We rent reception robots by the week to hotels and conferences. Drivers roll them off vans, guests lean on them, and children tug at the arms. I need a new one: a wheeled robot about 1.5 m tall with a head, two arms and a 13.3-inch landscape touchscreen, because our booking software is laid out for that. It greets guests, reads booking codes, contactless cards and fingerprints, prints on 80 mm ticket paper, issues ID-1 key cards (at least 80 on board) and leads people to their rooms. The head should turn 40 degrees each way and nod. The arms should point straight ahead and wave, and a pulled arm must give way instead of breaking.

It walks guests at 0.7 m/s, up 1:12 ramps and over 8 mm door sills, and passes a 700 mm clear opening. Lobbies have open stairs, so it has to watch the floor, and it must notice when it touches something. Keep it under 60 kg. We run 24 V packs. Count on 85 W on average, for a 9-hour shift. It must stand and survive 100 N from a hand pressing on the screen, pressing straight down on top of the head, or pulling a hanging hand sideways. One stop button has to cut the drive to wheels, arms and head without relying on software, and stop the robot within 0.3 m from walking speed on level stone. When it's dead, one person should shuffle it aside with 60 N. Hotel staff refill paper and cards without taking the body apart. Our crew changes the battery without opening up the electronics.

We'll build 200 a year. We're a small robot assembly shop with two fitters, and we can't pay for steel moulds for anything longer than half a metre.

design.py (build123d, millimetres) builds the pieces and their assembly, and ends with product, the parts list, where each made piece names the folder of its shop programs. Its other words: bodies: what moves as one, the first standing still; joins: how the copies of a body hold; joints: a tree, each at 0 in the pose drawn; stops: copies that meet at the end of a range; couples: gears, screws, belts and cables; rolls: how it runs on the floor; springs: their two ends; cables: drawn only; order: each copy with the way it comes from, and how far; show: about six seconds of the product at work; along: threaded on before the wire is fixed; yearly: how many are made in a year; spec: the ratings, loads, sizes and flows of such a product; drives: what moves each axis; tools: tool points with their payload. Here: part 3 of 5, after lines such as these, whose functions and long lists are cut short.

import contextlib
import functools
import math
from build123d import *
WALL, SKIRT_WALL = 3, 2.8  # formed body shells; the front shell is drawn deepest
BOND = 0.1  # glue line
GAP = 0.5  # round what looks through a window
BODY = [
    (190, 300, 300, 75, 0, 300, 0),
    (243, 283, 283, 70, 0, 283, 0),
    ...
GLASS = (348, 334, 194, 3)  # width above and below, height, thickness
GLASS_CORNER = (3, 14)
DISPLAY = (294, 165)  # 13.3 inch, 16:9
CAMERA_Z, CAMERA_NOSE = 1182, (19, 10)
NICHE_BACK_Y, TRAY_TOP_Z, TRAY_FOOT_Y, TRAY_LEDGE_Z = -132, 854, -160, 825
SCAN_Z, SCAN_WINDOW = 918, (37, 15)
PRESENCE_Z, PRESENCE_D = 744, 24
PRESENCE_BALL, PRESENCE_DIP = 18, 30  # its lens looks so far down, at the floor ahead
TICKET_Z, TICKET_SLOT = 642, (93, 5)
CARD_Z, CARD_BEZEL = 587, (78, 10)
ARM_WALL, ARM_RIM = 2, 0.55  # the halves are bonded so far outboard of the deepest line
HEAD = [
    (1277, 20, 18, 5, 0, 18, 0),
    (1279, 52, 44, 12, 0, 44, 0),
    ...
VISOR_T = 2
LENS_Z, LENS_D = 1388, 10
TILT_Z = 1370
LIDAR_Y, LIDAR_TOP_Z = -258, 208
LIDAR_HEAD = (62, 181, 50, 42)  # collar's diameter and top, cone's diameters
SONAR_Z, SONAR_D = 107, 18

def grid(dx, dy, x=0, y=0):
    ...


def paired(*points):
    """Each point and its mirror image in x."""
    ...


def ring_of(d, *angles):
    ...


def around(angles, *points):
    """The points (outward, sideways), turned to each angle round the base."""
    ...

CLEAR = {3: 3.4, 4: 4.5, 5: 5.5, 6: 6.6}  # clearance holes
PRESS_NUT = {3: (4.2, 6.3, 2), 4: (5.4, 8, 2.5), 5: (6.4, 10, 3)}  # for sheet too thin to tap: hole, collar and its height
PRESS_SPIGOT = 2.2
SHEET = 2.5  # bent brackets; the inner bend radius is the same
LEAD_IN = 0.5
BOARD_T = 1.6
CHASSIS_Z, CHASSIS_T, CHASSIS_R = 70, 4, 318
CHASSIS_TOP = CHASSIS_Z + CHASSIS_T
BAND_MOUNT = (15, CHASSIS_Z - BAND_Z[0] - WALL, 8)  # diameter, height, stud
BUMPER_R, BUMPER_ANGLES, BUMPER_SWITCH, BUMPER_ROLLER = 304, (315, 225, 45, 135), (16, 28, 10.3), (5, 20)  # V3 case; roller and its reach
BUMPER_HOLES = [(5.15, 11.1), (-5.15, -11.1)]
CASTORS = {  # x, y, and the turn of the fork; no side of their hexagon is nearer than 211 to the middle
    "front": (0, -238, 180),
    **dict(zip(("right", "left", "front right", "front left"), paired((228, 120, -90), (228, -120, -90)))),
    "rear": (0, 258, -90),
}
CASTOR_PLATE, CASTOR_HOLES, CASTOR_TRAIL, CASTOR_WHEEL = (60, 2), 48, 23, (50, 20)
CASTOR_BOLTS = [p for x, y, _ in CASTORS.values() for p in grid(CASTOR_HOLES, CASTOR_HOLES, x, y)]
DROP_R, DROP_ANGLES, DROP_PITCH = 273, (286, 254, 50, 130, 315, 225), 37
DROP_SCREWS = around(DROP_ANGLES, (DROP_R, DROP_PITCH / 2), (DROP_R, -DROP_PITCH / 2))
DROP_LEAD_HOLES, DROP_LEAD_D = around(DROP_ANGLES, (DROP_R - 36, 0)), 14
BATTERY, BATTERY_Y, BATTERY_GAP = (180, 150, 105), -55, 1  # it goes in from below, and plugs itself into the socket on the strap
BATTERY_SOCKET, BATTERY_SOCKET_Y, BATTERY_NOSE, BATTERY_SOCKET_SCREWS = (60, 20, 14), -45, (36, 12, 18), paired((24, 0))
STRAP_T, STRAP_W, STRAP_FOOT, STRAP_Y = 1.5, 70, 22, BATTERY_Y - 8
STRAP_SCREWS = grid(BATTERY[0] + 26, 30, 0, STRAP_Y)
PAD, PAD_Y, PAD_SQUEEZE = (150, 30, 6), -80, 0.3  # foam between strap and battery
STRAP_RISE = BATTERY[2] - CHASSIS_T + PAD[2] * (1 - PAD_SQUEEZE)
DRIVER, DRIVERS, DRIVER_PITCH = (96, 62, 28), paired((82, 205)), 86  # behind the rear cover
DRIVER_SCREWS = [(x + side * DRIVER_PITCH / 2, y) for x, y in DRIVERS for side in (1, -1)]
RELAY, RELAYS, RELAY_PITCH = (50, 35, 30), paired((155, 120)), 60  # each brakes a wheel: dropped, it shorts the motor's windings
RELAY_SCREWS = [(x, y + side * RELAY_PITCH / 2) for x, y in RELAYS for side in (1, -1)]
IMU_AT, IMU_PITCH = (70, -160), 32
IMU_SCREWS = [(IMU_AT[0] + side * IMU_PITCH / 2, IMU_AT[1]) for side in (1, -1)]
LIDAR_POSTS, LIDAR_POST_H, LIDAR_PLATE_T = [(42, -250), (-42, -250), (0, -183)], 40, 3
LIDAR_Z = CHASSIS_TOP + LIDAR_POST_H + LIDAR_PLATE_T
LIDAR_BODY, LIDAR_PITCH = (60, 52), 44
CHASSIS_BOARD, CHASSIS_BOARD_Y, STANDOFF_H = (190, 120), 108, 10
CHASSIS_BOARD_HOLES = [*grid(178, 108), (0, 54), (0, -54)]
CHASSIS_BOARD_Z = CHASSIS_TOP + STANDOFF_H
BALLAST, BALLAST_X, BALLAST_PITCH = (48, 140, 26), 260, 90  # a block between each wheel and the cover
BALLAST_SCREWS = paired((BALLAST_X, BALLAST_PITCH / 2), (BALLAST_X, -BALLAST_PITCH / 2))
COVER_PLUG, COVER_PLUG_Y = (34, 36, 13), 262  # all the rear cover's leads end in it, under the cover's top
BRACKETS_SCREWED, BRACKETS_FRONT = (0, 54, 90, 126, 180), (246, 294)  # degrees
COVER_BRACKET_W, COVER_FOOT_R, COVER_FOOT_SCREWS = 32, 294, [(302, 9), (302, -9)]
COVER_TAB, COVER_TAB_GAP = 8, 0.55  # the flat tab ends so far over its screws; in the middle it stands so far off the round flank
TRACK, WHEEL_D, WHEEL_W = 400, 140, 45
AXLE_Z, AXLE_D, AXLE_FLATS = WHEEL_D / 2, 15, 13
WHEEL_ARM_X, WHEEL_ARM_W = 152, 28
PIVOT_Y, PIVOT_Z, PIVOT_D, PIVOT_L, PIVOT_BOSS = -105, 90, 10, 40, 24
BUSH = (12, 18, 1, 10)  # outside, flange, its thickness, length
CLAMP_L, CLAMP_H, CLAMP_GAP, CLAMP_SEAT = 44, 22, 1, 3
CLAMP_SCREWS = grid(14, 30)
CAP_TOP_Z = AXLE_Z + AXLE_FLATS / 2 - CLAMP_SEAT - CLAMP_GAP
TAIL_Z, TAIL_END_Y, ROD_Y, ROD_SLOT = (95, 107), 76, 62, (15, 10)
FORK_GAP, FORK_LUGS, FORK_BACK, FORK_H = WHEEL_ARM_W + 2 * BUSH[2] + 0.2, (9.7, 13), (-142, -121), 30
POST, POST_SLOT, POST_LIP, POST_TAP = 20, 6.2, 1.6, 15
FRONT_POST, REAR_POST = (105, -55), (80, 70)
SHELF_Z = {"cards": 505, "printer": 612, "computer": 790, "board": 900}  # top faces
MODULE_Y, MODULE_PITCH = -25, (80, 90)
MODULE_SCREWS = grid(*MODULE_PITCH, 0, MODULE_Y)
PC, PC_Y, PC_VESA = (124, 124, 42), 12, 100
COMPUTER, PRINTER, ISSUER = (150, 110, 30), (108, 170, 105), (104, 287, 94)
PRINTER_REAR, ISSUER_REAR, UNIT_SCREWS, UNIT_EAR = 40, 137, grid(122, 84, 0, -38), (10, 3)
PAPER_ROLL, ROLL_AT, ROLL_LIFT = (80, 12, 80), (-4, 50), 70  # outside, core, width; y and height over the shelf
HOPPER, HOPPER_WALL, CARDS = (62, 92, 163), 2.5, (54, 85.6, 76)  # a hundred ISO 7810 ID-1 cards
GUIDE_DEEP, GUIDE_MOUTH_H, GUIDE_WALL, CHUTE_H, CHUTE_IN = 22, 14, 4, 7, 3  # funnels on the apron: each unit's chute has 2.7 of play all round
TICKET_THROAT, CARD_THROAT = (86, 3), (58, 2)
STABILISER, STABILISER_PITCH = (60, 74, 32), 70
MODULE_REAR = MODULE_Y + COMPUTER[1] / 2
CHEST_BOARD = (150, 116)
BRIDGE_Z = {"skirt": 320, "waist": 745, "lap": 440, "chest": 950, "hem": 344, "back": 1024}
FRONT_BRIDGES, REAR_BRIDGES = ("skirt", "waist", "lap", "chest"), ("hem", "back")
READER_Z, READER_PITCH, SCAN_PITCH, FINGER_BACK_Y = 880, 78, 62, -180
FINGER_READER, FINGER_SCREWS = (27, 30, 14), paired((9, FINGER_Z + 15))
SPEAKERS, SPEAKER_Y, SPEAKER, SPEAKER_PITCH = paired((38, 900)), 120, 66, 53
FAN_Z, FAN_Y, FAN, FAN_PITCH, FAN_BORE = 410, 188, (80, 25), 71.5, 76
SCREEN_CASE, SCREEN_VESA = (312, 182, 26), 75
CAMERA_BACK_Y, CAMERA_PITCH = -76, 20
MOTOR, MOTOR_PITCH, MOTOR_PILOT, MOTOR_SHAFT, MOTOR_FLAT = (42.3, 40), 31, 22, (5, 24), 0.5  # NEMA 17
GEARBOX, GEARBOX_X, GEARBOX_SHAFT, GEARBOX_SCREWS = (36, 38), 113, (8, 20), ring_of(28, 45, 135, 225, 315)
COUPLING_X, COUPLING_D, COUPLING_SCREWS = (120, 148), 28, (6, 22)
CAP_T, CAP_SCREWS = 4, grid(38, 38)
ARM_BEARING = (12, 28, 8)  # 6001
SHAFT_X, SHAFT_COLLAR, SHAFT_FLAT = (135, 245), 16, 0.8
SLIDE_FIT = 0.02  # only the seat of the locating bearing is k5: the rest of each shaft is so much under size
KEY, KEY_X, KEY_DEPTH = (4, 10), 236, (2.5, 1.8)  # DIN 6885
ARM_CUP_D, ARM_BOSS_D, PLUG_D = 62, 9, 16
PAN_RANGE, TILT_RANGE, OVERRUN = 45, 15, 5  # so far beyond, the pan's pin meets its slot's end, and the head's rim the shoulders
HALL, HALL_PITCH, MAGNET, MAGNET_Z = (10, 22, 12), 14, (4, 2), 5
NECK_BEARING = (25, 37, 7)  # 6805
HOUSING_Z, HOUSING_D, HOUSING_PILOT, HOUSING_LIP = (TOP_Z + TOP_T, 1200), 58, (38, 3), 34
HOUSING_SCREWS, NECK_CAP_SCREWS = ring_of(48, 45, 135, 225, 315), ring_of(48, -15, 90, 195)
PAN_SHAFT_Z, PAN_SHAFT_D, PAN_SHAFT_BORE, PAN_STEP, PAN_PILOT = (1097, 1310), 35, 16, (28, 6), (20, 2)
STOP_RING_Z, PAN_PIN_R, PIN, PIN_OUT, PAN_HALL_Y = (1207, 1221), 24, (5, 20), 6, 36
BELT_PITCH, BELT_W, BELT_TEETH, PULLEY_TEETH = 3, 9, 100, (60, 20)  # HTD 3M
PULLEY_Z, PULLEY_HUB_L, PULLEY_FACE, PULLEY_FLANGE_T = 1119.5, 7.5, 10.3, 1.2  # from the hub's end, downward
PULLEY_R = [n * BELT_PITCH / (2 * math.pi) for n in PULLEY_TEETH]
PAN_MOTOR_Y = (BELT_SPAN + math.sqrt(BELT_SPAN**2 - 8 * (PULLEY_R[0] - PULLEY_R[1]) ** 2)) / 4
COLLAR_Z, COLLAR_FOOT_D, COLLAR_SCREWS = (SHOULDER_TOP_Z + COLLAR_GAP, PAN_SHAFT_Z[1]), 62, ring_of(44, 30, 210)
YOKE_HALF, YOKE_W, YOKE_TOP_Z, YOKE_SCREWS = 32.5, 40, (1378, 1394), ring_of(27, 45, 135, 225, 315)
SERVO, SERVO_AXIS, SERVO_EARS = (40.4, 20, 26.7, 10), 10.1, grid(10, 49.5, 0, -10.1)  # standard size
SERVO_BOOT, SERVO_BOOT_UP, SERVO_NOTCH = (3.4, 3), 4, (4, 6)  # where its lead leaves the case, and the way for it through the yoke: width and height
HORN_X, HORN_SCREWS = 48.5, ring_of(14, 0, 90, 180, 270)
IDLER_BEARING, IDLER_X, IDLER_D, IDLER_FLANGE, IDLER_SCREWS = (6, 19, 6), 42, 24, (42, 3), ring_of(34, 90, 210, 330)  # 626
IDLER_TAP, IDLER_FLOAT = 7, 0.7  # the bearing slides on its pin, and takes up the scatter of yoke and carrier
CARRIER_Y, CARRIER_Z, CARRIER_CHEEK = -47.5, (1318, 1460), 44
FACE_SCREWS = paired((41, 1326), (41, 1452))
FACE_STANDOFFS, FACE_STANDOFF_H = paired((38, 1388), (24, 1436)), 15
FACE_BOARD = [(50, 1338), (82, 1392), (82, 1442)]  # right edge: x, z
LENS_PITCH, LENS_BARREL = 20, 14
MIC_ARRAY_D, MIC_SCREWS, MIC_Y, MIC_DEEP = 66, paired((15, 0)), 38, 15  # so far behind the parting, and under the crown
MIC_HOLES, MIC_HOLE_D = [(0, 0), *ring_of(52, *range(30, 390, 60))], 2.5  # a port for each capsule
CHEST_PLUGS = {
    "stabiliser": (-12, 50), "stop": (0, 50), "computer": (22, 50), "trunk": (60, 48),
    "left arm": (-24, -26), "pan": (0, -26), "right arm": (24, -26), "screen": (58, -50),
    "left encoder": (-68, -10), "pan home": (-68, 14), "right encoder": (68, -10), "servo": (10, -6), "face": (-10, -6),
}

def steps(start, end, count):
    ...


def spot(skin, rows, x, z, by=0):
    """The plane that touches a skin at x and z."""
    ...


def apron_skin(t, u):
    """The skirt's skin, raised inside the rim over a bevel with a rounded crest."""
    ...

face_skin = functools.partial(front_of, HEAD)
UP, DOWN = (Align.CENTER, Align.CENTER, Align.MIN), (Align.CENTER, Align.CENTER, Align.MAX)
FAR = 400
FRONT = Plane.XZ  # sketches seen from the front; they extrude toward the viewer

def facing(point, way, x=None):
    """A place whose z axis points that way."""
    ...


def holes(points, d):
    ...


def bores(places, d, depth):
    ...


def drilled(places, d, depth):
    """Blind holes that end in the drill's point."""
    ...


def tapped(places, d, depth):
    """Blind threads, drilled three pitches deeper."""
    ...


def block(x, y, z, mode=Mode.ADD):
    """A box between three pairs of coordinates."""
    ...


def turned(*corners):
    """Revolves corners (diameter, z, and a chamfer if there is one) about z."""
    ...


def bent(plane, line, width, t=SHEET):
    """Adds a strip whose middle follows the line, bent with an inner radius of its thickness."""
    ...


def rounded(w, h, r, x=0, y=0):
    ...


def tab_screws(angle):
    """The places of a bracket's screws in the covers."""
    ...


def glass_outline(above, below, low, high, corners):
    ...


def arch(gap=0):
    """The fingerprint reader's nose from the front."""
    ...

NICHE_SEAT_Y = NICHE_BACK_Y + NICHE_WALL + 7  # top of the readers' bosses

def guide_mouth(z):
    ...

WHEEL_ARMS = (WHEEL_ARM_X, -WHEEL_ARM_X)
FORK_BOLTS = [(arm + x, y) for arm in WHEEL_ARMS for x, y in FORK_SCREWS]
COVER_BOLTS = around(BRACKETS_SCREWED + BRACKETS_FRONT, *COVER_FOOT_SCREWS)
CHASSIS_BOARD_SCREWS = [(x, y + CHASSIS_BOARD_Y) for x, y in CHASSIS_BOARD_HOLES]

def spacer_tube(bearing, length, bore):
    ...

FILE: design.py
# ---------------------------------------------------------------- neck and head carrier
def make_neck_housing():
    length, (pilot, deep) = HOUSING_Z[1] - HOUSING_Z[0], HOUSING_PILOT
    with BuildPart() as housing:
        turned((HOUSING_LIP, -deep), (pilot, -deep, LEAD_IN), (pilot, 0), (HOUSING_D, 0, LEAD_IN), (HOUSING_D, length, LEAD_IN), (NECK_BEARING[1], length, LEAD_IN), (NECK_BEARING[1], 0), (HOUSING_LIP, 0))
        tapped([*[(*p, length) for p in NECK_CAP_SCREWS], *[facing((*p, 0), (0, 0, -1)) for p in HOUSING_SCREWS]], 4, 10)
    return housing.part


def make_neck_spacer():
    return spacer_tube(NECK_BEARING, HOUSING_Z[1] - HOUSING_Z[0] - 2 * NECK_BEARING[2], HOUSING_LIP - 1)


PAN_HALL_SCREWS = paired((HALL_PITCH / 2, PAN_HALL_Y))


def make_neck_cap():
    with BuildPart() as cap:
        with BuildSketch():
            Circle(HOUSING_D / 2 + 3)
            with Locations((0, PAN_HALL_Y - 4)):
                RectangleRounded(HALL[1] + 6, 24, 4)
            holes([(0, 0)], HOUSING_LIP - 1)
            holes(NECK_CAP_SCREWS, CLEAR[4])
            holes(PAN_HALL_SCREWS, CLEAR[3])
            SlotArc(Edge.make_circle(PAN_PIN_R, Plane.XY, 270 - PAN_RANGE - OVERRUN, 270 + PAN_RANGE + OVERRUN), PIN[0] + 0.6, mode=Mode.SUBTRACT)  # hard stop
        extrude(amount=CAP_T)
    return cap.part


def make_pan_shaft():
    """Hollow for the head's wires; z is the height above the floor."""
    (low, high), (clip, seat), d = PAN_SHAFT_Z, HOUSING_Z, NECK_BEARING[0]
    step, top, slide, press = seat + PAN_STEP[1], high + PAN_PILOT[1], d - SLIDE_FIT, seat - NECK_BEARING[2]
    with BuildPart() as shaft:
        turned((PAN_SHAFT_BORE, low, LEAD_IN), (slide, low, LEAD_IN), (slide, clip - 1.3), (23.9, clip - 1.3), (23.9, clip), (slide, clip), (slide, press - 1), (d, press), (d, seat), (PAN_STEP[0], seat), (PAN_STEP[0], step), (PAN_SHAFT_D, step, LEAD_IN), (PAN_SHAFT_D, high, 0.3), (PAN_PILOT[0], high), (PAN_PILOT[0], top, 0.3), (PAN_SHAFT_BORE, top, LEAD_IN))
        block((d / 2 - SHAFT_FLAT, d), (-d, d), (PULLEY_Z - 10, PULLEY_Z), Mode.SUBTRACT)  # flats for the set screws
        block((PAN_SHAFT_D / 2 - SHAFT_FLAT, d), (-d, d), STOP_RING_Z, Mode.SUBTRACT)
        tapped([(*p, high) for p in YOKE_SCREWS], 3, 8)
    return shaft.part


def make_stop_ring():
    """Turns with the pan shaft: a set screw on the flat, a magnet for the home switch, and the stop pin."""
    length, bore = STOP_RING_Z[1] - STOP_RING_Z[0], PAN_SHAFT_D + 0.05
    with BuildPart() as ring:
        turned((bore, 0, LEAD_IN), (HOUSING_D, 0, LEAD_IN), (HOUSING_D, length, LEAD_IN), (bore, length, LEAD_IN))
        bores([facing((HOUSING_D / 2, 0, length / 2), (1, 0, 0))], 6, HOUSING_D / 2)
        drilled([facing((0, HOUSING_D / 2, MAGNET_Z), (0, 1, 0))], MAGNET[0] + BOND, MAGNET[1] + 0.3)
        bores([(0, -PAN_PIN_R, length)], PIN[0], length)  # drilled, for an ISO 8752 spring pin
    return ring.part


def on_tilt(x, y=0, rise=0, way=None):
    """A place along the tilt axis, its z axis outward unless a way is given."""
    return facing((x, y, TILT_Z + rise), (way or x, 0, 0), (0, 1, 0))


def make_neck_yoke():
    """Stands on the pan shaft: the servo in its right cheek, the idler pin on its left."""
    half, (left, right), lower = YOKE_HALF - SHEET / 2, (z - PAN_SHAFT_Z[1] for z in YOKE_TOP_Z), Pos(0, 0, -PAN_SHAFT_Z[1])
    with BuildPart() as yoke:
        bent(Plane.XZ, [(-half, left), (-half, SHEET / 2), (half, SHEET / 2), (half, right)], YOKE_W)
        fillet(yoke.edges().filter_by(Axis.X).filter_by(lambda e: round(e.center().Z) in (left, right)), 8)
        bores([(0, 0, SHEET)], PAN_PILOT[0] + 0.2, SHEET)
        bores([(*p, SHEET) for p in (*YOKE_SCREWS, *COLLAR_SCREWS)], CLEAR[3], SHEET)
        with Locations(lower * on_tilt(YOKE_HALF, 0, -SERVO_AXIS)):
            Box(SERVO[1] + 0.6, SERVO[0] + 0.6, SHEET, align=DOWN, mode=Mode.SUBTRACT)
        with Locations(lower * on_tilt(YOKE_HALF, 0, SERVO[0] / 2 - SERVO_AXIS)):
            Box(SERVO_NOTCH[0], 2 * SERVO_NOTCH[1], SHEET, align=DOWN, mode=Mode.SUBTRACT)
        bores([lower * on_tilt(YOKE_HALF, *p) for p in SERVO_EARS], 3, SHEET)
        bores([lower * on_tilt(-YOKE_HALF)], CLEAR[4], SHEET)
    return yoke.part


def make_idler_pin():
    collar, end, d = IDLER_X - YOKE_HALF - IDLER_FLOAT, IDLER_X - YOKE_HALF + IDLER_BEARING[2] - 1, IDLER_BEARING[0] - 0.02
    with BuildPart() as pin:
        turned((0, 0), (10, 0, 0.3), (10, collar, LEAD_IN), (d, collar), (d, end, LEAD_IN), (0, end))
        tapped([Rot(180, 0, 0)], 4, IDLER_TAP)
    return pin.part


def make_idler_housing():
    """Its flange lies on the carrier's cheek at z = 0."""
    mouth, bore = IDLER_X - HORN_X - SHEET, IDLER_BEARING[1] - 0.01  # pressed in
    seat, (flange, thick) = mouth + IDLER_BEARING[2], IDLER_FLANGE
    with BuildPart() as housing:
        turned((bore, mouth, 0.3), (IDLER_D, mouth, LEAD_IN), (IDLER_D, 0), (flange, 0), (flange, thick, LEAD_IN), (15, thick), (15, seat), (bore, seat))
        bores([(*p, thick) for p in IDLER_SCREWS], CLEAR[3], thick)
    return housing.part

def make_head_carrier():
    """About the tilt axis: a web for the face, and two cheeks."""
    web, cheek, (low, high) = CARRIER_Y + SHEET / 2, HORN_X + SHEET / 2, (z - TILT_Z for z in CARRIER_Z)
    lower, half = Pos(0, 0, -TILT_Z), HORN_X - 2 * SHEET + 4

    def in_web(points):
        return [facing((x, CARRIER_Y, z - TILT_Z), (0, -1, 0)) for x, z in points]

    with BuildPart() as carrier:
        block((-half, half), (CARRIER_Y, CARRIER_Y + SHEET), (low, high))
        for side in (1, -1):  # bend reliefs
            block((side * (half - 5), side * half), (CARRIER_Y, 0), (-CARRIER_CHEEK / 2 - 3, CARRIER_CHEEK / 2 + 3), Mode.SUBTRACT)
        bent(Plane.XY, [(-cheek, CARRIER_CHEEK / 2), (-cheek, web), (cheek, web), (cheek, CARRIER_CHEEK / 2)], CARRIER_CHEEK)
        fillet(carrier.edges().filter_by(Axis.X).group_by(Axis.Y)[-1], 14)
        bores([lower * on_tilt(HORN_X + SHEET, *p) for p in HORN_SCREWS], CLEAR[3], SHEET)
        bores([lower * on_tilt(HORN_X + SHEET)], 6, SHEET)
        bores([lower * on_tilt(-HORN_X - SHEET)], IDLER_D + 0.2, SHEET)
        bores([lower * on_tilt(-HORN_X - SHEET) * Pos(*p) for p in IDLER_SCREWS], PRESS_NUT[3][0], SHEET)
        bores(in_web([*FACE_SCREWS, *FACE_STANDOFFS, *paired((LENS_PITCH / 2, LENS_Z))]), CLEAR[3], SHEET)
        bores(in_web([(0, LENS_Z)]), 11, SHEET)  # for the camera's plug
    return carrier.part


# ---------------------------------------------------------------- circuit boards, bare
def control_board(size, screws, d):
    with BuildPart() as board:
        with BuildSketch():
            RectangleRounded(*size, 3)
            holes(screws, d)
        extrude(amount=BOARD_T)
    return board.part


def make_chassis_board():
    return control_board(CHASSIS_BOARD, CHASSIS_BOARD_HOLES, 3.2)


def make_chest_board():
    return control_board(CHEST_BOARD, grid(*MODULE_PITCH), 4.3)


def make_face_board():
    """Seen from the front, about the camera's lens."""
    edge = [(x, z - LENS_Z) for x, z in FACE_BOARD]
    with BuildPart() as board:
        with BuildSketch():
            Polygon(*edge, *[(-x, y) for x, y in edge[::-1]], align=None)
            holes([(x, z - LENS_Z) for x, z in FACE_STANDOFFS], 3.2)
            holes([(0, 0)], LENS_BARREL + 2)
        extrude(amount=BOARD_T)
    return board.part


# ---------------------------------------------------------------- standard parts
CAP_HEAD = {3: (5.5, 3), 4: (7, 4), 5: (8.5, 5), 6: (10, 6)}  # ISO 4762
BUTTON_HEAD = {3: (5.7, 1.65), 4: (7.6, 2.2), 5: (9.5, 2.75)}  # ISO 7380
HEX_KEY = {2: 2, 3: 2.5, 4: 3, 5: 4, 6: 5}


def hexagon(across, start, end, mode=Mode.ADD):
    with BuildSketch(Plane.XY.offset(start)) as section:
        RegularPolygon(across / 2, 6, major_radius=False)
    extrude(section.sketch, end - start, mode=mode)


def tube(outer, inner, start, end):
    turned((inner, start), (outer, start), (outer, end), (inner, end))


def screw(d, length, head, edge, key):
    with BuildPart() as part:
        turned((0, -length), (d, -length, 0.1 * d), (d, 0), (head[0], 0), (*head, edge), (0, head[1]))
        hexagon(key, 0.45 * head[1], head[1], Mode.SUBTRACT)
    return part.part


def make_cap_screw(d, length):
    return screw(d, length, CAP_HEAD[d], 0.1 * d, HEX_KEY[d])


def make_button_screw(d, length):
    return screw(d, length, BUTTON_HEAD[d], 0.7 * BUTTON_HEAD[d][1], HEX_KEY[d - 1])


def make_tapping_screw(length):
    return screw(2.9, length, (5.5, 2.4), 1, 2)


def make_set_screw(d, length):
    with BuildPart() as part:
        turned((0, -length), (d, -length, 0.1 * d), (d, 0), (0, 0))
        hexagon(d / 2, -length / 2, 0, Mode.SUBTRACT)
    return part.part


def make_nut(d, across, height):
    with BuildPart() as nut:
        hexagon(across, 0, height)
        bores([(0, 0, height)], d, height)
    return nut.part


def make_press_nut(d):
    """Its collar lies on the sheet, on the side away from the screw."""
    spigot, collar, height = PRESS_NUT[d]
    with BuildPart() as nut:
        turned((d, -PRESS_SPIGOT), (spigot, -PRESS_SPIGOT), (spigot, 0), (collar, 0), (collar, height, 0.3), (d, height))
    return nut.part


def make_ring(outer, inner, start, end):
    """A washer, an insert, a bearing's ring or a magnet."""
    with BuildPart() as ring:
        tube(outer, inner, start, end)
    return ring.part


def make_standoff(d, length, across, stud):
    with BuildPart() as standoff:
        hexagon(across, 0, length)
        Cylinder(d / 2, stud, align=DOWN)
        bores([(0, 0, length)], d, stud)
    return standoff.part


def make_band_mount():
    d, height, stud = BAND_MOUNT
    with BuildPart() as mount:
        turned((0, -stud), (4, -stud, 0.4), (4, 0), (d, 0), (d, height), (4, height), (4, height - 6), (0, height - 6))
    return mount.part


def make_circlip(groove, thick, width, lug):
    with BuildPart() as clip:
        with BuildSketch():
            with Locations((0, -groove / 2)):
                Rectangle(3 * lug, 2 * lug)
            Circle(groove / 2 + lug, mode=Mode.INTERSECT)
            with Locations((0, 0.2 * width)):
                Circle(groove / 2 + 0.8 * width)
            Circle(groove / 2, mode=Mode.SUBTRACT)
            Rectangle(lug, groove, align=(Align.CENTER, Align.MAX), mode=Mode.SUBTRACT)
        extrude(amount=thick)
    return clip.part


def make_inner_ring(bearing, shoulder):
    return make_ring(shoulder, bearing[0], 0, bearing[2])


def make_outer_ring(bearing, shoulder):
    """With its two seals."""
    _, outer, width = bearing
    seal, lip = shoulder + 0.5, (shoulder + outer) / 2 + 1
    with BuildPart() as ring:
        turned((seal, 0.3), (lip, 0.3), (lip, 0), (outer, 0, 0.3), (outer, width, 0.3), (lip, width), (lip, width - 0.3), (seal, width - 0.3))
    return ring.part


def make_pivot_screw():
    with BuildPart() as part:
        turned((0, -13), (8, -13, 0.8), (8, -2.8), (6, -2.8), (6, 0), (PIVOT_D - 0.03, 0), (PIVOT_D - 0.03, PIVOT_L), (16, PIVOT_L), (16, PIVOT_L + 7, 0.6), (0, PIVOT_L + 7))
        hexagon(5, PIVOT_L + 3, PIVOT_L + 7, Mode.SUBTRACT)
    return part.part


def make_pivot_bush():
    outer, flange, thick, length = BUSH
    with BuildPart() as bush:
        turned((PIVOT_D + 0.05, thick - length), (outer, thick - length, 0.3), (outer, 0), (flange, 0), (flange, thick), (PIVOT_D + 0.05, thick))
    return bush.part


SPRING_PIN_D, SPRING_PIN_L = PIN  # ISO 8752; the diameter is that of the drilled hole
SPRING_PIN_WALL = 1  # wall thickness
SPRING_PIN_CHAMFER = 1  # length of the tapered ends
SPRING_PIN_SLOT = 0.6  # slot width, fitted


def make_spring_pin_pin():
    with BuildPart() as pin:
        with Locations((0, 0, -SPRING_PIN_L / 2)):
            Cylinder(SPRING_PIN_D / 2, SPRING_PIN_L)
            chamfer(pin.edges().filter_by(GeomType.CIRCLE), SPRING_PIN_CHAMFER, 0.5 * SPRING_PIN_WALL)
            Cylinder(SPRING_PIN_D / 2 - SPRING_PIN_WALL, SPRING_PIN_L, mode=Mode.SUBTRACT)
        with Locations((0, -SPRING_PIN_D / 2, -SPRING_PIN_L / 2)):
            Box(SPRING_PIN_SLOT, SPRING_PIN_D, SPRING_PIN_L, mode=Mode.SUBTRACT)
    return pin.part


def make_key():
    with BuildPart() as key:
        with BuildSketch():
            SlotOverall(KEY[1], KEY[0])
        extrude(amount=KEY[0])
    return key.part


def make_hole_plug():
    with BuildPart() as plug:
        turned((0, 0), (13.6, 0), (13.6, -9), (15, -9), (PLUG_D + 0.7, -3.8), (PLUG_D - 0.1, -ARM_WALL - 0.6), (PLUG_D - 0.1, 0), (20, 0), (20, 1.5, 0.8), (0, 1.5))
        with PolarLocations(PLUG_D / 2, 6):
            Box(4, 1.8, 9, align=DOWN, mode=Mode.SUBTRACT)
    return plug.part


def make_grommet(bore, hole, flange, panel, lip=2.5):
    with BuildPart() as grommet:
        turned((bore, lip, 0.8), (flange, lip, 0.8), (flange, 0), (hole, 0), (hole, -panel), (flange, -panel), (flange, -panel - lip, 0.8), (bore, -panel - lip, 0.8))
    return grommet.part


# ---------------------------------------------------------------- bought units
X, Y, Z = Vector(1, 0, 0), Vector(0, 1, 0), Vector(0, 0, 1)
PLUG = (8, 6, 4)  # a keyed plug, as far as it stands out of its socket
DROP, IMU, HEAD_CAMERA, CHEST_CAMERA = (29, 13, 13.5), (24, 24, 10), (28, 28, 10), (30, 14, 18)
NFC_READER, CODE_SCANNER, MIC_ARRAY_H = (68, 46, 7), (50, 20, 24), 8
SONAR_L, PRESENCE_L, SPEAKER_DEEP = 13, 24, 33
POWER_RISERS = {"printer": (-104, 35), "cards": (-104, 46)}  # x, y beside the shelves
DATA_RISERS = {"printer": (-110, 24), "cards": (-120, 12), "pc": (114, 20)}
TRUNK_RISER = (106, 42)
UP_LANES = {"left speaker": -66, "chest camera": -44, "head camera": -32, "microphones": 34, "screen": 45, "touch": 55, "right speaker": 66}  # x behind the upper shelves
FRONT_LANES = {"code scanner": -16, "nfc": 0, "fingerprint": 56}

# Sockets, in each unit's own coordinates: place and way out
SOCKETS = {
    "Battery socket": {name: ((x, BATTERY_SOCKET[1] / 2, BATTERY_SOCKET[2] / 2), Y) for name, x in (("power", -12), ("charge", 12))},
    "Wheel driver": {name: ((x, 0, DRIVER[2]), Z) for name, x in (("motor", 24), ("power", 0), ("bus", -24))},
    "Brake relay": {name: ((x, 0, RELAY[2]), Z) for name, x in (("driver", 16), ("coil", 0), ("motor", -16))},
    "Voltage stabiliser": {name: ((x, y, STABILISER[2]), Z) for name, x, y in (("in", CHEST_PLUGS["stabiliser"][0], 0), ("cards", -22, -20), ("printer", -22, 20))},
    "Bumper switch": {"lead": ((-BUMPER_SWITCH[0] / 2, 0, BUMPER_SWITCH[2] / 2), -X)},
    "Drop sensor": {"lead": ((0, -DROP[1] / 2, 10), -Y)},
    "Inertial unit": {"lead": ((0, 0, IMU[2]), Z)},
    "Laser scanner": {"lead": ((-16, LIDAR_BODY[0] / 2, 33), Y)},
    "Navigation PC": {"power": ((-PC[0] / 2, -4, 28), -X), "scanner": ((-PC[0] / 2, -20, 28), -X), "link": ((PC[0] / 2, -4, 28), X), "network": ((8, 50, PC[2]), Z), "floor": ((-30, -PC[1] / 2, 28), -Y)},
    **{
        unit: {use: ((-size[0] / 2, risers[name][1], 25), -X) for use, risers in (("power", POWER_RISERS), ("data", DATA_RISERS))}
        for unit, name, size in (("Card issuer", "cards", ISSUER), ("Ticket printer", "printer", PRINTER))
    },
    "Touch computer": {
        "power": ((CHEST_PLUGS["computer"][0], MODULE_REAR, 22), Y),
        **{name: ((math.copysign(COMPUTER[0] / 2, x), y, 15), X * math.copysign(1, x)) for name, (x, y) in DATA_RISERS.items()},
        **{name: ((x, MODULE_REAR, 22), Y) for name, x in UP_LANES.items()},
        **{name: ((x, MODULE_REAR - COMPUTER[1], 15), -Y) for name, x in FRONT_LANES.items()},
    },
    "Screen": {name: ((x, y, -GLASS[3] - SCREEN_CASE[2]), -Z) for name, x, y in (("power", 96, -40), ("video", 80, -20), ("touch", 80, 4))},
    "Chest camera": {"lead": ((0, 0, 0), -Z)},
    "Fingerprint reader": {"lead": ((0, -FINGER_READER[1] / 2, 5), -Y)},
    "Code scanner": {"lead": ((-FRONT_LANES["code scanner"], -CODE_SCANNER[1] / 2, 17), -Y)},
    "Card reader": {"lead": ((0, -NFC_READER[1] / 2, 4), -Y)},
    "Gearmotor": {"lead": ((0, -MOTOR[0] / 2, 8 - MOTOR[1] - GEARBOX[1]), -Y)},
    "Pan motor": {"lead": ((MOTOR[0] / 2, 0, 8 - MOTOR[1]), X)},
    **{unit: {"lead": ((0, HALL[1] / 2, HALL[2] / 2), Y)} for unit in ("Home switch", "Arm encoder")},
    "Head camera": {"lead": ((0, 0, 0), -Z)},
    "Microphone array": {"lead": ((0, -10, MIC_ARRAY_H), Z), "chin": ((0, 14, MIC_ARRAY_H), Z)},
}


def plugs(unit):
    with Locations(*[facing(point, way) for point, way in SOCKETS[unit].values()]):
        Box(*PLUG, align=UP)


def case(size, corner=3, y=0):
    extrude(rounded(size[0], size[1], corner, 0, y), size[2])


def from_below(points, z=0):
    return [facing((*p, z), -Z) for p in points]


def eared(unit, size, pitch, d, thick):
    """A case on a strip with a screw hole at each end."""
    with BuildPart() as part:
        case(size, 2)
        case((pitch + 2.5 * d, min(size[1], 4 * d), thick), 2)
        bores(paired((pitch / 2, 0, thick)), CLEAR[d], thick)
        plugs(unit)
    return part.part


def screwed(unit, size, points, d, corner=3):
    """A case with tapped holes in its underside."""
    with BuildPart() as part:
        case(size, corner)
        bores(from_below(points), d, 7)
        plugs(unit)
    return part.part


def make_hub_stator():
    """z runs outward from the wheel's middle, and y up; the motor's leads leave through the axle."""
    clamp = WHEEL_ARM_X + WHEEL_ARM_W / 2 - TRACK / 2
    end = clamp - WHEEL_ARM_W - 2
    with BuildPart() as stator:
        turned((8, end), (AXLE_D, end, LEAD_IN), (AXLE_D, clamp), (22, clamp), (22, -15), (90, -15), (90, 15), (22, 15), (22, 19), (0, 19), (0, end + 4), (8, end + 4))
        for side in (1, -1):
            block((-AXLE_D, AXLE_D), (side * AXLE_FLATS / 2, side * AXLE_D), (end, clamp), Mode.SUBTRACT)
    return stator.part


def make_hub_rotor():
    half = WHEEL_W / 2
    with BuildPart() as rotor:
        turned((22.2, -half), (110, -half, 1), (110, half, 1), (0, half), (0, 19.2), (22.2, 19.2), (22.2, 15.2), (91, 15.2), (91, -15.2), (22.2, -15.2))
    return rotor.part


def make_tyre():
    with BuildPart() as tyre:
        tube(WHEEL_D, 110, -WHEEL_W / 2, WHEEL_W / 2)
        fillet(tyre.edges().filter_by(GeomType.CIRCLE).group_by(SortBy.RADIUS)[-1], 9)
    return tyre.part


CASTOR_AXLE = facing((-CASTOR_TRAIL, 0, CASTOR_WHEEL[0] / 2 - CHASSIS_Z), Y)


def make_castor_plate():
    side, thick = CASTOR_PLATE
    with BuildPart() as plate:
        extrude(rounded(side, side, 5), -thick)
        turned((0, -thick), (29, -thick), (37, -5.6), (8, -5.6), (8, -12.2), (11.6, -12.2), (7, -14), (0, -14))  # upper race and king pin
        bores(grid(CASTOR_HOLES, CASTOR_HOLES), 6.2, thick)
    return plate.part


def make_castor_fork():
    axle = CASTOR_AXLE.position
    with BuildPart() as fork:
        bent(Plane.YZ, [(-13.5, axle.Z - 8), (-13.5, -11), (13.5, -11), (13.5, axle.Z - 8)], 64, 2)
        with BuildSketch(FRONT):
            Polygon((20, -10), (-20, -10), (axle.X - 8, axle.Z), (axle.X - 4, axle.Z - 7), (axle.X + 5, axle.Z - 7), (20, -18), align=None)
        extrude(amount=20, both=True, mode=Mode.INTERSECT)
        turned((0, -10), (40, -10), (37, -5.8), (0, -5.8))  # lower race
        bores([(0, 0, 0)], 8.2, 20)
        with Locations(CASTOR_AXLE):
            Cylinder(3, 33)
    return fork.part


def make_castor_wheel():
    d, width = CASTOR_WHEEL
    with BuildPart() as wheel:
        Cylinder(d / 2, width)
        fillet(wheel.edges().filter_by(GeomType.CIRCLE), 3)
        Cylinder(7.4, 24.6)
        Cylinder(3.1, 25, mode=Mode.SUBTRACT)
    return wheel.part


def make_battery():
    """Its contacts lie in a pocket of its top."""
    with BuildPart() as battery:
        case(BATTERY, 4)
        chamfer(battery.faces().filter_by(Plane.XY).edges(), 2)
        extrude(Plane.XY.offset(BATTERY[2]) * rounded(BATTERY_NOSE[0] + 0.6, BATTERY_NOSE[1] + 0.6, 2, 0, BATTERY_SOCKET_Y - BATTERY_Y), 3 - BATTERY_NOSE[2], mode=Mode.SUBTRACT)
    return battery.part


def make_battery_socket():
    """Its nose hangs through the strap; its floating contacts are left out."""
    with BuildPart() as socket:
        add(screwed("Battery socket", BATTERY_SOCKET, BATTERY_SOCKET_SCREWS, 3))
        extrude(rounded(*BATTERY_NOSE[:2], 2.5), -BATTERY_NOSE[2])
        chamfer(socket.faces().sort_by(Axis.Z)[0].edges(), 2)
    return socket.part


def make_bumper_switch():  # case and roller lever as one body
    """Lies on its side; x points at the band."""
    (deep, long, thick), (roller, reach) = BUMPER_SWITCH, BUMPER_ROLLER
    with BuildPart() as switch:
        case(BUMPER_SWITCH, 2)
        with BuildSketch(Plane.XY.offset(thick / 2)):
            Polygon((deep / 2 - 1, 3 - long / 2), (reach - roller / 2, 0), (reach - roller / 2, 1), (deep / 2 - 1, 4 - long / 2), align=None)
            with Locations((reach - roller / 2, 0)):
                Circle(roller / 2)
        extrude(amount=2, both=True)
        bores([(*p, thick) for p in BUMPER_HOLES], 3.1, thick)
        plugs("Bumper switch")
    return switch.part


def make_battery_pad():
    with BuildPart() as pad:
        Box(*PAD, align=DOWN)
    return pad.part


def make_voltage_stabiliser():
    return eared("Voltage stabiliser", STABILISER, STABILISER_PITCH, 4, 3)


def make_wheel_driver():
    return eared("Wheel driver", (DRIVER_PITCH - 10, *DRIVER[1:]), DRIVER_PITCH, 4, 3)


def make_brake_relay():
    return eared("Brake relay", RELAY, RELAY_PITCH, 4, 3)


def make_drop_sensor():
    return eared("Drop sensor", DROP, DROP_PITCH, 3, 2)


def make_inertial_unit():
    return eared("Inertial unit", IMU, IMU_PITCH, 3, 2)


def make_laser_scanner():
    (side, body), (collar, top, foot, crown) = LIDAR_BODY, LIDAR_HEAD
    with BuildPart() as scanner:
        case((side, side, body), 10)
        turned((0, body), (collar, body), (collar, top - LIDAR_Z, 1), (foot, top - LIDAR_Z), (crown, LIDAR_TOP_Z - LIDAR_Z, 2), (0, LIDAR_TOP_Z - LIDAR_Z))
        bores(from_below(grid(LIDAR_PITCH, LIDAR_PITCH)), 3, 7)
        plugs("Laser scanner")
    return scanner.part


def make_sonar():
    with BuildPart() as sonar:
        turned((0, -SONAR_L), (SONAR_D, -SONAR_L, 1), (SONAR_D, 0), (SONAR_D + 2, 0), (SONAR_D + 2, 1, 0.5), (SONAR_D - 4, 1), (SONAR_D - 4, 0.4), (0, 0.4))
    return sonar.part


def make_charging_socket():
    with BuildPart() as socket:
        turned((0, -7.5), (16, -7.5), (16, -2.5), (19, -2.5), (19, 0), (16, 0), (16, 11.5, 0.4), (13.2, 11.5), (13.2, 1), (0, 1))
        with Locations(*[(*p, -12) for p in ring_of(7.6, 90, 210, 330)]):
            Cylinder(1, 21.5, align=UP)
    return socket.part


def make_cover_plug():  # holder, socket and plug as one body
    with BuildPart() as plug:
        case(COVER_PLUG, 1)
        with Locations((COVER_PLUG[0] / 4, 0, COVER_PLUG[2])):
            Box(COVER_PLUG[0] / 2 - 2, 6, 3, align=UP)  # latch
    return plug.part


def make_power_switch():
    with BuildPart() as switch:
        turned((0, -30), (17, -30), (17, -16), (19, -16), (19, 0), (22, 0), (22, 2, 0.8), (14.7, 2), (14.7, -3), (0, -3))
        with Locations((0, 0, -30), *paired((4.75, 0, -30))):
            Box(0.5, 2.8, 7, align=DOWN)
    return switch.part


def make_stop_switch():
    with BuildPart() as switch:
        turned((0, -13), (22, -13), (22, 0), (29.5, 0), (29.5, 11, 1), (18.3, 11), (18.3, 5.2), (0, 5.2))
    return switch.part


def make_stop_head():
    with BuildPart() as head:
        turned((0, 10.2), (18, 10.2), (18, 20), (40, 20, 1), (40, 39), (0, 39))
        fillet(head.edges().sort_by(Axis.Z)[-1], 9.5)
    return head.part


def make_stop_contacts():
    with BuildPart() as contacts:
        extrude(Plane.XY.offset(-13) * rounded(29.5, 29.5, 2), -6)
        block((-10, 10), (-19, 19), (-47, -19))
    return contacts.part


def make_navigation_pc():
    return screwed("Navigation PC", PC, grid(PC_VESA, PC_VESA), 4, 10)  # VESA 100


def on_apron(z, by=0):
    return spot(apron_skin, BODY, 0, z, by)


def make_touch_computer():
    with BuildPart() as computer:
        case(COMPUTER, 3, MODULE_Y)
        bores(from_below(MODULE_SCREWS), 4, 7)
        plugs("Touch computer")
    return computer.part


def kiosk_unit(unit, size, rear, z, rise, throat):
    """Stands on a shelf on four ears. Its chute ends in the mouth of its guide on the apron."""
    (width, thick), mouth = UNIT_EAR, guide_mouth(z) - CHUTE_IN
    case(size, 3, rear - size[1] / 2)
    for x, y in UNIT_SCREWS[:2]:
        case((2 * x + width, width, thick), 2, y)
    bores([(*p, thick) for p in UNIT_SCREWS], CLEAR[4], thick)
    block((-throat[0] / 2, throat[0] / 2), (mouth, rear - size[1]), (rise - CHUTE_H / 2, rise + CHUTE_H / 2))
    block((1.5 - throat[0] / 2, throat[0] / 2 - 1.5), (mouth, mouth + 30), (rise - 0.75, rise + 0.75), Mode.SUBTRACT)
    plugs(unit)


ROLL = facing((0, *ROLL_AT), X)
HOPPER_FLOOR = (0, ISSUER_REAR - HOPPER[1] / 2, CARD_Z - SHELF_Z["cards"])


def make_ticket_printer():
    """The roll is dropped into an open cradle at its rear."""
    (y, rise), radius = ROLL_AT, PAPER_ROLL[0] / 2 + 1
    with BuildPart() as printer:
        kiosk_unit("Ticket printer", PRINTER, PRINTER_REAR, TICKET_Z, TICKET_Z - SHELF_Z["printer"], TICKET_THROAT)
        block((-FAR, FAR), (y - radius, FAR), (rise + 1, FAR), Mode.SUBTRACT)
        with Locations(Pos(0, 0, 1) * ROLL):
            Cylinder(radius, PAPER_ROLL[2] + 2, mode=Mode.SUBTRACT)
    return printer.part


def make_card_issuer():
    """Its hopper, at the rear, is open at the top."""
    _, y, floor = HOPPER_FLOOR
    with BuildPart() as issuer:
        kiosk_unit("Card issuer", ISSUER, ISSUER_REAR, CARD_Z, floor, CARD_THROAT)
        case(HOPPER, 3, y)
        extrude(Plane.XY.offset(floor) * rounded(HOPPER[0] - 2 * HOPPER_WALL, HOPPER[1] - 2 * HOPPER_WALL, 1, 0, y), HOPPER[2], mode=Mode.SUBTRACT)
    return issuer.part


def make_card_stack():
    with BuildPart() as stack:
        case(CARDS)
    return stack.part


def make_screen():
    """A cased 13.3 inch panel behind its cover glass, whose face is z = 0."""
    above, below, height, thick = GLASS
    with BuildPart() as screen:
        extrude(glass_outline(above, below, -height / 2, height / 2, GLASS_CORNER), -thick)
        extrude(Plane.XY.offset(-thick) * rounded(*SCREEN_CASE[:2], 12), -SCREEN_CASE[2])
        Box(*DISPLAY, 1, align=DOWN, mode=Mode.SUBTRACT)
        bores(from_below(grid(SCREEN_VESA, SCREEN_VESA), -thick - SCREEN_CASE[2]), 4, 7)  # VESA 75
        plugs("Screen")
    return screen.part


def make_display():
    with BuildPart() as display:
        Box(*DISPLAY, 1, align=DOWN)
    return display.part


def nose(outline, back_y, z):
    """Runs an outline forward until it ends in the apron's face."""
    face = facing((0, back_y, z), -Y, X).inverse() * on_apron(z).location
    extrude(outline, 60)
    split(bisect_by=Plane(face), keep=Keep.BOTTOM)


def make_chest_camera():
    with BuildPart() as camera:
        nose(rounded(*CAMERA_NOSE, CAMERA_NOSE[1] / 2 - 0.1), CAMERA_BACK_Y, CAMERA_Z)
        case(CHEST_CAMERA)
        bores(from_below(paired((CAMERA_PITCH / 2, 0))), 3, 7)
        plugs("Chest camera")
    return camera.part


FINGER_MIDDLE = FINGER_SCREWS[0][1]


def make_fingerprint_reader():
    with BuildPart() as reader:
        nose(Pos(0, -FINGER_MIDDLE) * arch(), FINGER_BACK_Y, FINGER_MIDDLE)
        case(FINGER_READER)
        bores(from_below([(x, 0) for x, _ in FINGER_SCREWS]), 3, 7)
        plugs("Fingerprint reader")
    return reader.part


def make_code_scanner():
    with BuildPart() as scanner:
        add(eared("Code scanner", CODE_SCANNER, SCAN_PITCH, 3, 2))
        extrude(rounded(SCAN_WINDOW[0] - 2 * GAP, SCAN_WINDOW[1] - 2 * GAP, 1), NICHE_BACK_Y - NICHE_SEAT_Y)
    return scanner.part


def make_card_reader():
    return eared("Card reader", NFC_READER, READER_PITCH, 3, 2)


def make_presence_sensor():
    """A depth sensor in a ball mount. It sees visitors, low obstacles, and the floor from 0.4 to 2 m ahead of the front castor:
    the robot, which stops from 1 m/s within 0.5 m, drives only onto floor that it has seen."""
    ball = Pos(0, 0, -PRESENCE_BALL / 6)
    with BuildPart() as sensor:
        turned((0, -PRESENCE_L), (PRESENCE_D, -PRESENCE_L), (PRESENCE_D, 1.5, LEAD_IN), (PRESENCE_BALL, 1.5), (PRESENCE_BALL, 0.5), (0, 0.5))
        with Locations(ball):
            Sphere(PRESENCE_BALL / 2)
        bores([ball * Rot(PRESENCE_DIP, 0, 0) * Pos(0, 0, PRESENCE_BALL / 2)], 7, 1)
    return sensor.part


def make_loudspeaker():
    with BuildPart() as speaker:
        case((SPEAKER, SPEAKER, 2), 5)
        turned((0, 0), (SPEAKER - 4, 0), (SPEAKER - 6, 5), (40, 17), (45, 17), (45, SPEAKER_DEEP, 1), (0, SPEAKER_DEEP))
        Cone(SPEAKER / 2 - 6, 8, 11, align=UP, mode=Mode.SUBTRACT)
        bores([(*p, 2) for p in grid(SPEAKER_PITCH, SPEAKER_PITCH)], 4, 2)
    return speaker.part


def make_fan_frame():
    side, deep = FAN
    with BuildPart() as frame:
        case((side, side, deep), 3.5)
        bores([(0, 0, deep)], FAN_BORE + 0.4, deep)
        Cylinder(17.5, 3, align=UP)
        for size in ((side, 4), (4, side)):  # struts
            Box(*size, 3, align=UP)
        bores([(*p, deep) for p in grid(FAN_PITCH, FAN_PITCH)], 4.3, deep)
    return frame.part


def make_fan_rotor():
    with BuildPart() as rotor:
        tube(35, 0, 3.2, FAN[1] - 0.5)
        with Locations((0, 0, FAN[1] / 2 + 1.5)):
            with PolarLocations(25, 7):
                Box(20, 24, 1, rotation=(45, 0, 0))
    return rotor.part


def stepper(top):
    """A NEMA 17 motor under z = top."""
    with BuildSketch(Plane.XY.offset(top)) as section:
        Rectangle(MOTOR[0], MOTOR[0])
        chamfer(section.vertices(), 4)
    extrude(section.sketch, -MOTOR[1])


def motor_face(unit, screws, shaft, depth):
    Cylinder(MOTOR_PILOT / 2, 2, align=UP)
    bores([(0, 0, 2)], shaft + 0.1, 16)
    bores(screws, 3, depth)
    plugs(unit)


def make_gearmotor():
    with BuildPart() as motor:
        stepper(-GEARBOX[1])
        tube(GEARBOX[0], 0, -GEARBOX[1], 0)
        motor_face("Gearmotor", GEARBOX_SCREWS, GEARBOX_SHAFT[0], 7)
    return motor.part


def make_pan_motor():
    with BuildPart() as motor:
        stepper(0)
        motor_face("Pan motor", grid(MOTOR_PITCH, MOTOR_PITCH), MOTOR_SHAFT[0], 4.5)
    return motor.part


def make_motor_shaft(d, length):
    with BuildPart() as shaft:
        turned((0, -13.9), (d, -13.9), (d, length, 0.3), (0, length))
        block((d / 2 - MOTOR_FLAT, d), (-d, d), (4, length), Mode.SUBTRACT)
    return shaft.part


def make_slip_coupling():  # both hubs, friction discs and flexible disc as one body
    length, step = COUPLING_X[1] - COUPLING_X[0], SHAFT_X[0] - COUPLING_X[0] - 1
    with BuildPart() as coupling:
        turned((GEARBOX_SHAFT[0], 0), (COUPLING_D, 0, LEAD_IN), (COUPLING_D, length, LEAD_IN), (ARM_BEARING[0], length, LEAD_IN), (ARM_BEARING[0], step), (GEARBOX_SHAFT[0], step))
        bores([facing((COUPLING_D / 2, 0, z), X) for z in COUPLING_SCREWS], 5, COUPLING_D / 2)
    return coupling.part


def magnet_sensor(unit):
    return screwed(unit, HALL, [(0, side * HALL_PITCH / 2) for side in (1, -1)], 3, 1)


def make_home_switch():
    return magnet_sensor("Home switch")


def make_arm_encoder():
    return magnet_sensor("Arm encoder")


BELT_SLANT = math.asin((PULLEY_R[0] - PULLEY_R[1]) / PAN_MOTOR_Y)
BELT_RUN, BELT_WRAP = PAN_MOTOR_Y * math.cos(BELT_SLANT), PULLEY_R[1] * (math.pi - 2 * BELT_SLANT)


def on_belt(s, out):
    """The point s along the pitch line, from where it leaves the large pulley on the right, and so far outside it."""
    s = s * 2 * (BELT_RUN + BELT_WRAP / 2 + PULLEY_R[0] * (math.pi / 2 + BELT_SLANT)) / (BELT_PITCH * BELT_TEETH)
    small, large = min(max(s - BELT_RUN, 0), BELT_WRAP), max(s - 2 * BELT_RUN - BELT_WRAP, 0)
    along = (min(s, BELT_RUN) - min(max(s - BELT_RUN - BELT_WRAP, 0), BELT_RUN)) / BELT_RUN
    angle, radius = BELT_SLANT + small / PULLEY_R[1] + large / PULLEY_R[0], PULLEY_R[0] + along * (PULLEY_R[1] - PULLEY_R[0]) + out
    return radius * math.cos(angle), along * PAN_MOTOR_Y + radius * math.sin(angle)


def make_belt():
    teeth = [(-1.1, -0.4), (-0.55, -1.45), (0.55, -1.45), (1.1, -0.4)]
    with BuildPart() as belt:
        with BuildSketch():
            Polygon(*[on_belt(s, 0.8) for s in steps(0, BELT_PITCH * BELT_TEETH, 2 * BELT_TEETH)[1:]], align=None)
            Polygon(*[on_belt((k + 0.5) * BELT_PITCH + s, out) for k in range(BELT_TEETH) for s, out in teeth], align=None, mode=Mode.SUBTRACT)
        extrude(amount=BELT_W / 2, both=True)
    return belt.part


def make_pulley(k, bore, hub, flange, screw_d):
    """The large (0) or the small (1) one, hanging from the end of its hub."""
    radius, face = PULLEY_R[k] - 0.38, -PULLEY_HUB_L - PULLEY_FLANGE_T
    x, y = on_belt((math.ceil(BELT_RUN / BELT_PITCH) + 0.5 if k else BELT_TEETH - 0.5) * BELT_PITCH, 0)
    with BuildPart() as pulley:
        with BuildSketch(Plane.XY.offset(face)):
            Circle(radius)
            with PolarLocations(radius, PULLEY_TEETH[k], math.degrees(math.atan2(y - k * PAN_MOTOR_Y, x))):
                Rectangle(2.56, 2, mode=Mode.SUBTRACT)
        extrude(amount=-PULLEY_FACE)
        turned((0, 0), (hub, 0), (hub, -PULLEY_HUB_L), (flange, -PULLEY_HUB_L), (flange, face), (0, face))
        tube(flange, 0, face - PULLEY_FACE - PULLEY_FLANGE_T, face - PULLEY_FACE)
        bores([(0, 0, 0)], bore, 30)
        bores([facing((hub / 2, 0, -PULLEY_HUB_L / 2), X)], screw_d, hub / 2)
    return pulley.part


def make_servo_case():
    length, width, below, above = SERVO
    with BuildPart() as servo:
        extrude(Plane.XY.offset(-below) * rounded(width, length, 1, 0, -SERVO_AXIS), below + above)
        case((width, 54.5, 2.5), 1.6, -SERVO_AXIS)
        tube(13, 0, above, above + 1.6)
        with Locations((0, length / 2 - SERVO_AXIS, SERVO_BOOT_UP - below)):
            Box(SERVO_BOOT[0], 2 * SERVO_BOOT[1], SERVO_BOOT[0])
        bores([(0, 0, above + 1.6)], 6.1, 2)
        bores([(*p, 2.5) for p in SERVO_EARS], 4.4, 2.5)
    return servo.part


def make_servo_horn():
    """The output spline with its round horn."""
    face, above = HORN_X - YOKE_HALF, SERVO[3]
    with BuildPart() as horn:
        turned((0, above - 0.3), (5.9, above - 0.3), (5.9, above + 2), (9, above + 2), (9, face - 3), (21, face - 3), (21, face), (0, face))
        bores([(*p, face) for p in HORN_SCREWS], 3, 3)
    return horn.part


def make_head_camera():
    lens = CARRIER_Y - spot(face_skin, HEAD, 0, LENS_Z, -VISOR_T).origin.Y - 1.5
    with BuildPart() as camera:
        add(screwed("Head camera", HEAD_CAMERA, paired((LENS_PITCH / 2, 0)), 3))
        turned((0, 8), (LENS_BARREL, 8), (LENS_BARREL, lens, 1), (LENS_D - 2, lens), (0, lens - 1))
    return camera.part


def make_microphone_array():
    """Its gasket and its capsules face z = 0."""
    with BuildPart() as array:
        tube(MIC_ARRAY_D, 0, 0, MIC_ARRAY_H)
        bores(from_below(MIC_HOLES), MIC_HOLE_D + 0.5, 1.5)
        bores(from_below(MIC_SCREWS), CLEAR[3], MIC_ARRAY_H)
        plugs("Microphone array")
    return array.part


# ---------------------------------------------------------------- where each copy goes, in the order of assembly
# Right and left are as seen from the front: right is +x. Screws in metal, set screws and plain nuts go in with thread locker.
PLACES, BODIES, JOINS, STEPS = {}, {"base": []}, [], [[]]
HERE = Location()

SIDES = {"right": HERE, "left": Rot(0, 0, 180)}


def at(piece, *places, body="base"):
    """Enters copies of a piece, and gives their names."""
    known = PLACES.setdefault(piece, [])
    names = [f"{piece}-{len(known) + k + 1}" for k in range(len(places))]
    known += [place if isinstance(place, Location) else Pos(*place) for place in places]
    BODIES.setdefault(body, []).extend(names)
    return names


def listed(vector):
    return [round(v, 4) + 0.0 for v in vector]


def axis_of(place):
    return Plane(place).z_dir


def fit(copies, way=None, travel=0, to=None, by=None, **words):
    """One step: the copies come from that way; they may be joined to another."""
    STEPS[-1].append({"put": copies, **({"from": listed(way), "travel": travel} if way else {}), **words})
    JOINS.extend([copy, to, by] for copy in copies if to)
    return copies[0]


def drive_in(piece, places, body="base", travel=45, side=1, **words):
    """Screws, nuts and inserts go in along their own axes."""
    places = [place if isinstance(place, Location) else Pos(*place) for place in places]
    for way in dict.fromkeys(tuple(listed(axis_of(place))) for place in places):
        fit(at(piece, *[place for place in places if tuple(listed(axis_of(place))) == way], body=body), Vector(way) * side, travel, **words)


@contextlib.contextmanager
def aside(name, way, travel):
    """What is built on the bench, and then fitted as one."""
    STEPS.append([])
    yield
    group = {"group": name, "steps": STEPS.pop()}
    STEPS[0].append(group)
    fit([f"@{name}"], way, travel)


def on(z, points):
    return [Pos(*p, z) for p in points]


def bearing(size, place, way, travel, seat, outer_body, inner_body):
    outer = fit(at(f"Bearing {size} outer ring", place, body=outer_body) + at(f"Bearing {size} inner ring", place, body=inner_body), way, travel)
    JOINS.append([outer, seat, "press"])  # H7 bores and k5 seats are drawn at the nominal size; lips, caps and clips locate the rings
    return outer.replace("outer", "inner")


def press_nuts(d, places, sheet, body="base"):
    drive_in(f"Press nut M{d}", places, body, 12, to=sheet, by="press")


def behind(place, depth):
    return place * facing(-Z * depth, -Z)


def inserts(places, piece, body="base"):
    drive_in("Insert M4", places, body, to=piece, by="press")  # knurled, and set with heat


def nuts_over(seats, sheet):
    press_nuts(5, [seat * Pos(0, 0, SHEET) for seat in seats], sheet)


def through_bolts(seats):
    """From the far side of the posts into the nuts of what lies on these seats."""
    drive_in("Washer M5", [behind(seat, POST) for seat in seats])
    drive_in("Cap screw M5x30", [behind(seat, POST + 2) for seat in seats])


def slot_face(post, way, z):
    return facing(Vector(*post, z) + way * POST / 2, way, Z)


def bridge_seats(name):
    post, way = (FRONT_POST, -Y) if name in FRONT_BRIDGES else (REAR_POST, Y)
    return [slot_face(p, way, BRIDGE_Z[name]) for p in paired(post)]


# Chassis
fit(at("Chassis plate", (0, 0, CHASSIS_Z)))
for a in BRACKETS_SCREWED + BRACKETS_FRONT:
    with aside(f"cover bracket {a}", Z, 60):
        piece = fit(at("Cover bracket", Rot(0, 0, a)))
        press_nuts(4, [*on(CHASSIS_TOP + SHEET, around([a], *COVER_FOOT_SCREWS)), *[behind(seat, WALL + COVER_TAB_GAP + SHEET) for seat in tab_screws(a)]], piece)
drive_in("Cap screw M4x12", from_below(COVER_BOLTS, CHASSIS_Z))
CASTOR_PLACES = {name: Pos(x, y, CHASSIS_Z) * Rot(0, 0, turn) for name, (x, y, turn) in CASTORS.items()}
for name, place in CASTOR_PLACES.items():
    fit(at("Castor plate", place) + at("Castor fork", place, body=f"{name} castor") + at("Castor wheel", place * CASTOR_AXLE, body=f"{name} castor wheel"), -Z, 90)
drive_in("Cap screw M6x16", on(CHASSIS_TOP, CASTOR_BOLTS))
drive_in("Lock nut M6", from_below(CASTOR_BOLTS, CHASSIS_Z - CASTOR_PLATE[1]), travel=70)
for side, x in zip(SIDES, WHEEL_ARMS):
    arm, out = f"{side} wheel arm", X * math.copysign(1, x)
    pivot, hub = Pos(x, PIVOT_Y, PIVOT_Z), facing(out * TRACK / 2 + Z * AXLE_Z, out, Z.cross(out))
    with aside(f"{side} wheel module", Z, 160):
        lever = fit(at("Wheel arm", pivot, body=arm))
        drive_in("Pivot bush", [pivot * facing(way * WHEEL_ARM_W / 2, way) for way in (X, -X)], arm, to=lever, by="press")
        fit(at("Pivot fork", pivot), -Y, 60)
        drive_in("Pivot screw", [pivot * facing(X * FORK_GAP / 2, -X)], travel=70)
        fit(at("Hub motor stator", hub, body=arm) + at("Hub motor rotor", hub, body=f"{side} wheel") + at("Tyre", hub, body=f"{side} wheel"), -Z, 120)
        fit(at("Axle cap", (x, 0, CAP_TOP_Z), body=arm), -Z, 80)
        drive_in("Cap screw M5x35", from_below([(x + dx, dy) for dx, dy in CLAMP_SCREWS], CAP_TOP_Z - CLAMP_H), arm)
drive_in("Cap screw M6x16", from_below(FORK_BOLTS, CHASSIS_Z))
for side, x in zip(SIDES, WHEEL_ARMS):
    with aside(f"{side} spring", Z, 100):
        fit(at("Spring rod", (x, ROD_Y, CHASSIS_TOP)))
        fit(at("Wheel spring", (x, ROD_Y, TAIL_Z[1])), -Z, 130)
    drive_in("Cap screw M5x16", from_below([(x, ROD_Y)], CHASSIS_Z))
fit(at("Grommet 14", *on(CHASSIS_TOP, DROP_LEAD_HOLES)), Z, 30, "Chassis plate-1", "snap")
fit(at("Drop sensor", *[Rot(0, 0, a) * facing((DROP_R, 0, CHASSIS_Z), -Z, Y) for a in DROP_ANGLES]), -Z, 80)
drive_in("Cap screw M3x5", from_below(DROP_SCREWS, CHASSIS_Z - 2))
fit(at("Ballast", *on(CHASSIS_TOP, paired((BALLAST_X, 0)))), Z, 110)
drive_in("Cap screw M6x16", from_below(BALLAST_SCREWS, CHASSIS_Z))

# Battery strap, drivers, chassis board and scanner
with aside("battery strap", Z, 110):
    strap = fit(at("Battery strap", (0, STRAP_Y, CHASSIS_TOP)))
    fit(at("Battery pad", (0, PAD_Y, CHASSIS_TOP + STRAP_RISE)), -Z, 100, strap, "glue")
    place = Pos(0, BATTERY_SOCKET_Y, CHASSIS_TOP + STRAP_RISE + STRAP_T)
    fit(at("Battery socket", place), Z, 30)
    drive_in("Button screw M3x6", [place * seat for seat in from_below(BATTERY_SOCKET_SCREWS, -STRAP_T)], travel=110)
drive_in("Cap screw M4x6", on(CHASSIS_TOP + STRAP_T, STRAP_SCREWS))
fit(at("Wheel driver", *[Pos(*p, CHASSIS_TOP) * turn for p, turn in zip(DRIVERS, SIDES.values())]), Z, 110)
fit(at("Brake relay", *[Pos(*p, CHASSIS_TOP) * Rot(0, 0, 90) for p in RELAYS]), Z, 110)
drive_in("Cap screw M4x8", on(CHASSIS_TOP + 3, DRIVER_SCREWS + RELAY_SCREWS))
fit(at("Inertial unit", (*IMU_AT, CHASSIS_TOP)), Z, 110)
drive_in("Cap screw M3x6", on(CHASSIS_TOP + 2, IMU_SCREWS))
drive_in("Standoff M3x10", on(CHASSIS_TOP, CHASSIS_BOARD_SCREWS))
fit(at("Chassis board", (0, CHASSIS_BOARD_Y, CHASSIS_BOARD_Z)), Z, 110)
drive_in("Cap screw M3x6", on(CHASSIS_BOARD_Z + BOARD_T, CHASSIS_BOARD_SCREWS))
drive_in("Standoff M4x40", on(CHASSIS_TOP, LIDAR_POSTS))
with aside("scanner", Z, 100):
    fit(at("Laser scanner", (0, LIDAR_Y, LIDAR_Z)))
    fit(at("Scanner plate", (0, LIDAR_Y, LIDAR_Z - LIDAR_PLATE_T)), -Z, 30)
    drive_in("Cap screw M3x8", from_below(grid(LIDAR_PITCH, LIDAR_PITCH, 0, LIDAR_Y), LIDAR_Z - LIDAR_PLATE_T))
drive_in("Cap screw M4x8", on(LIDAR_Z, LIDAR_POSTS))
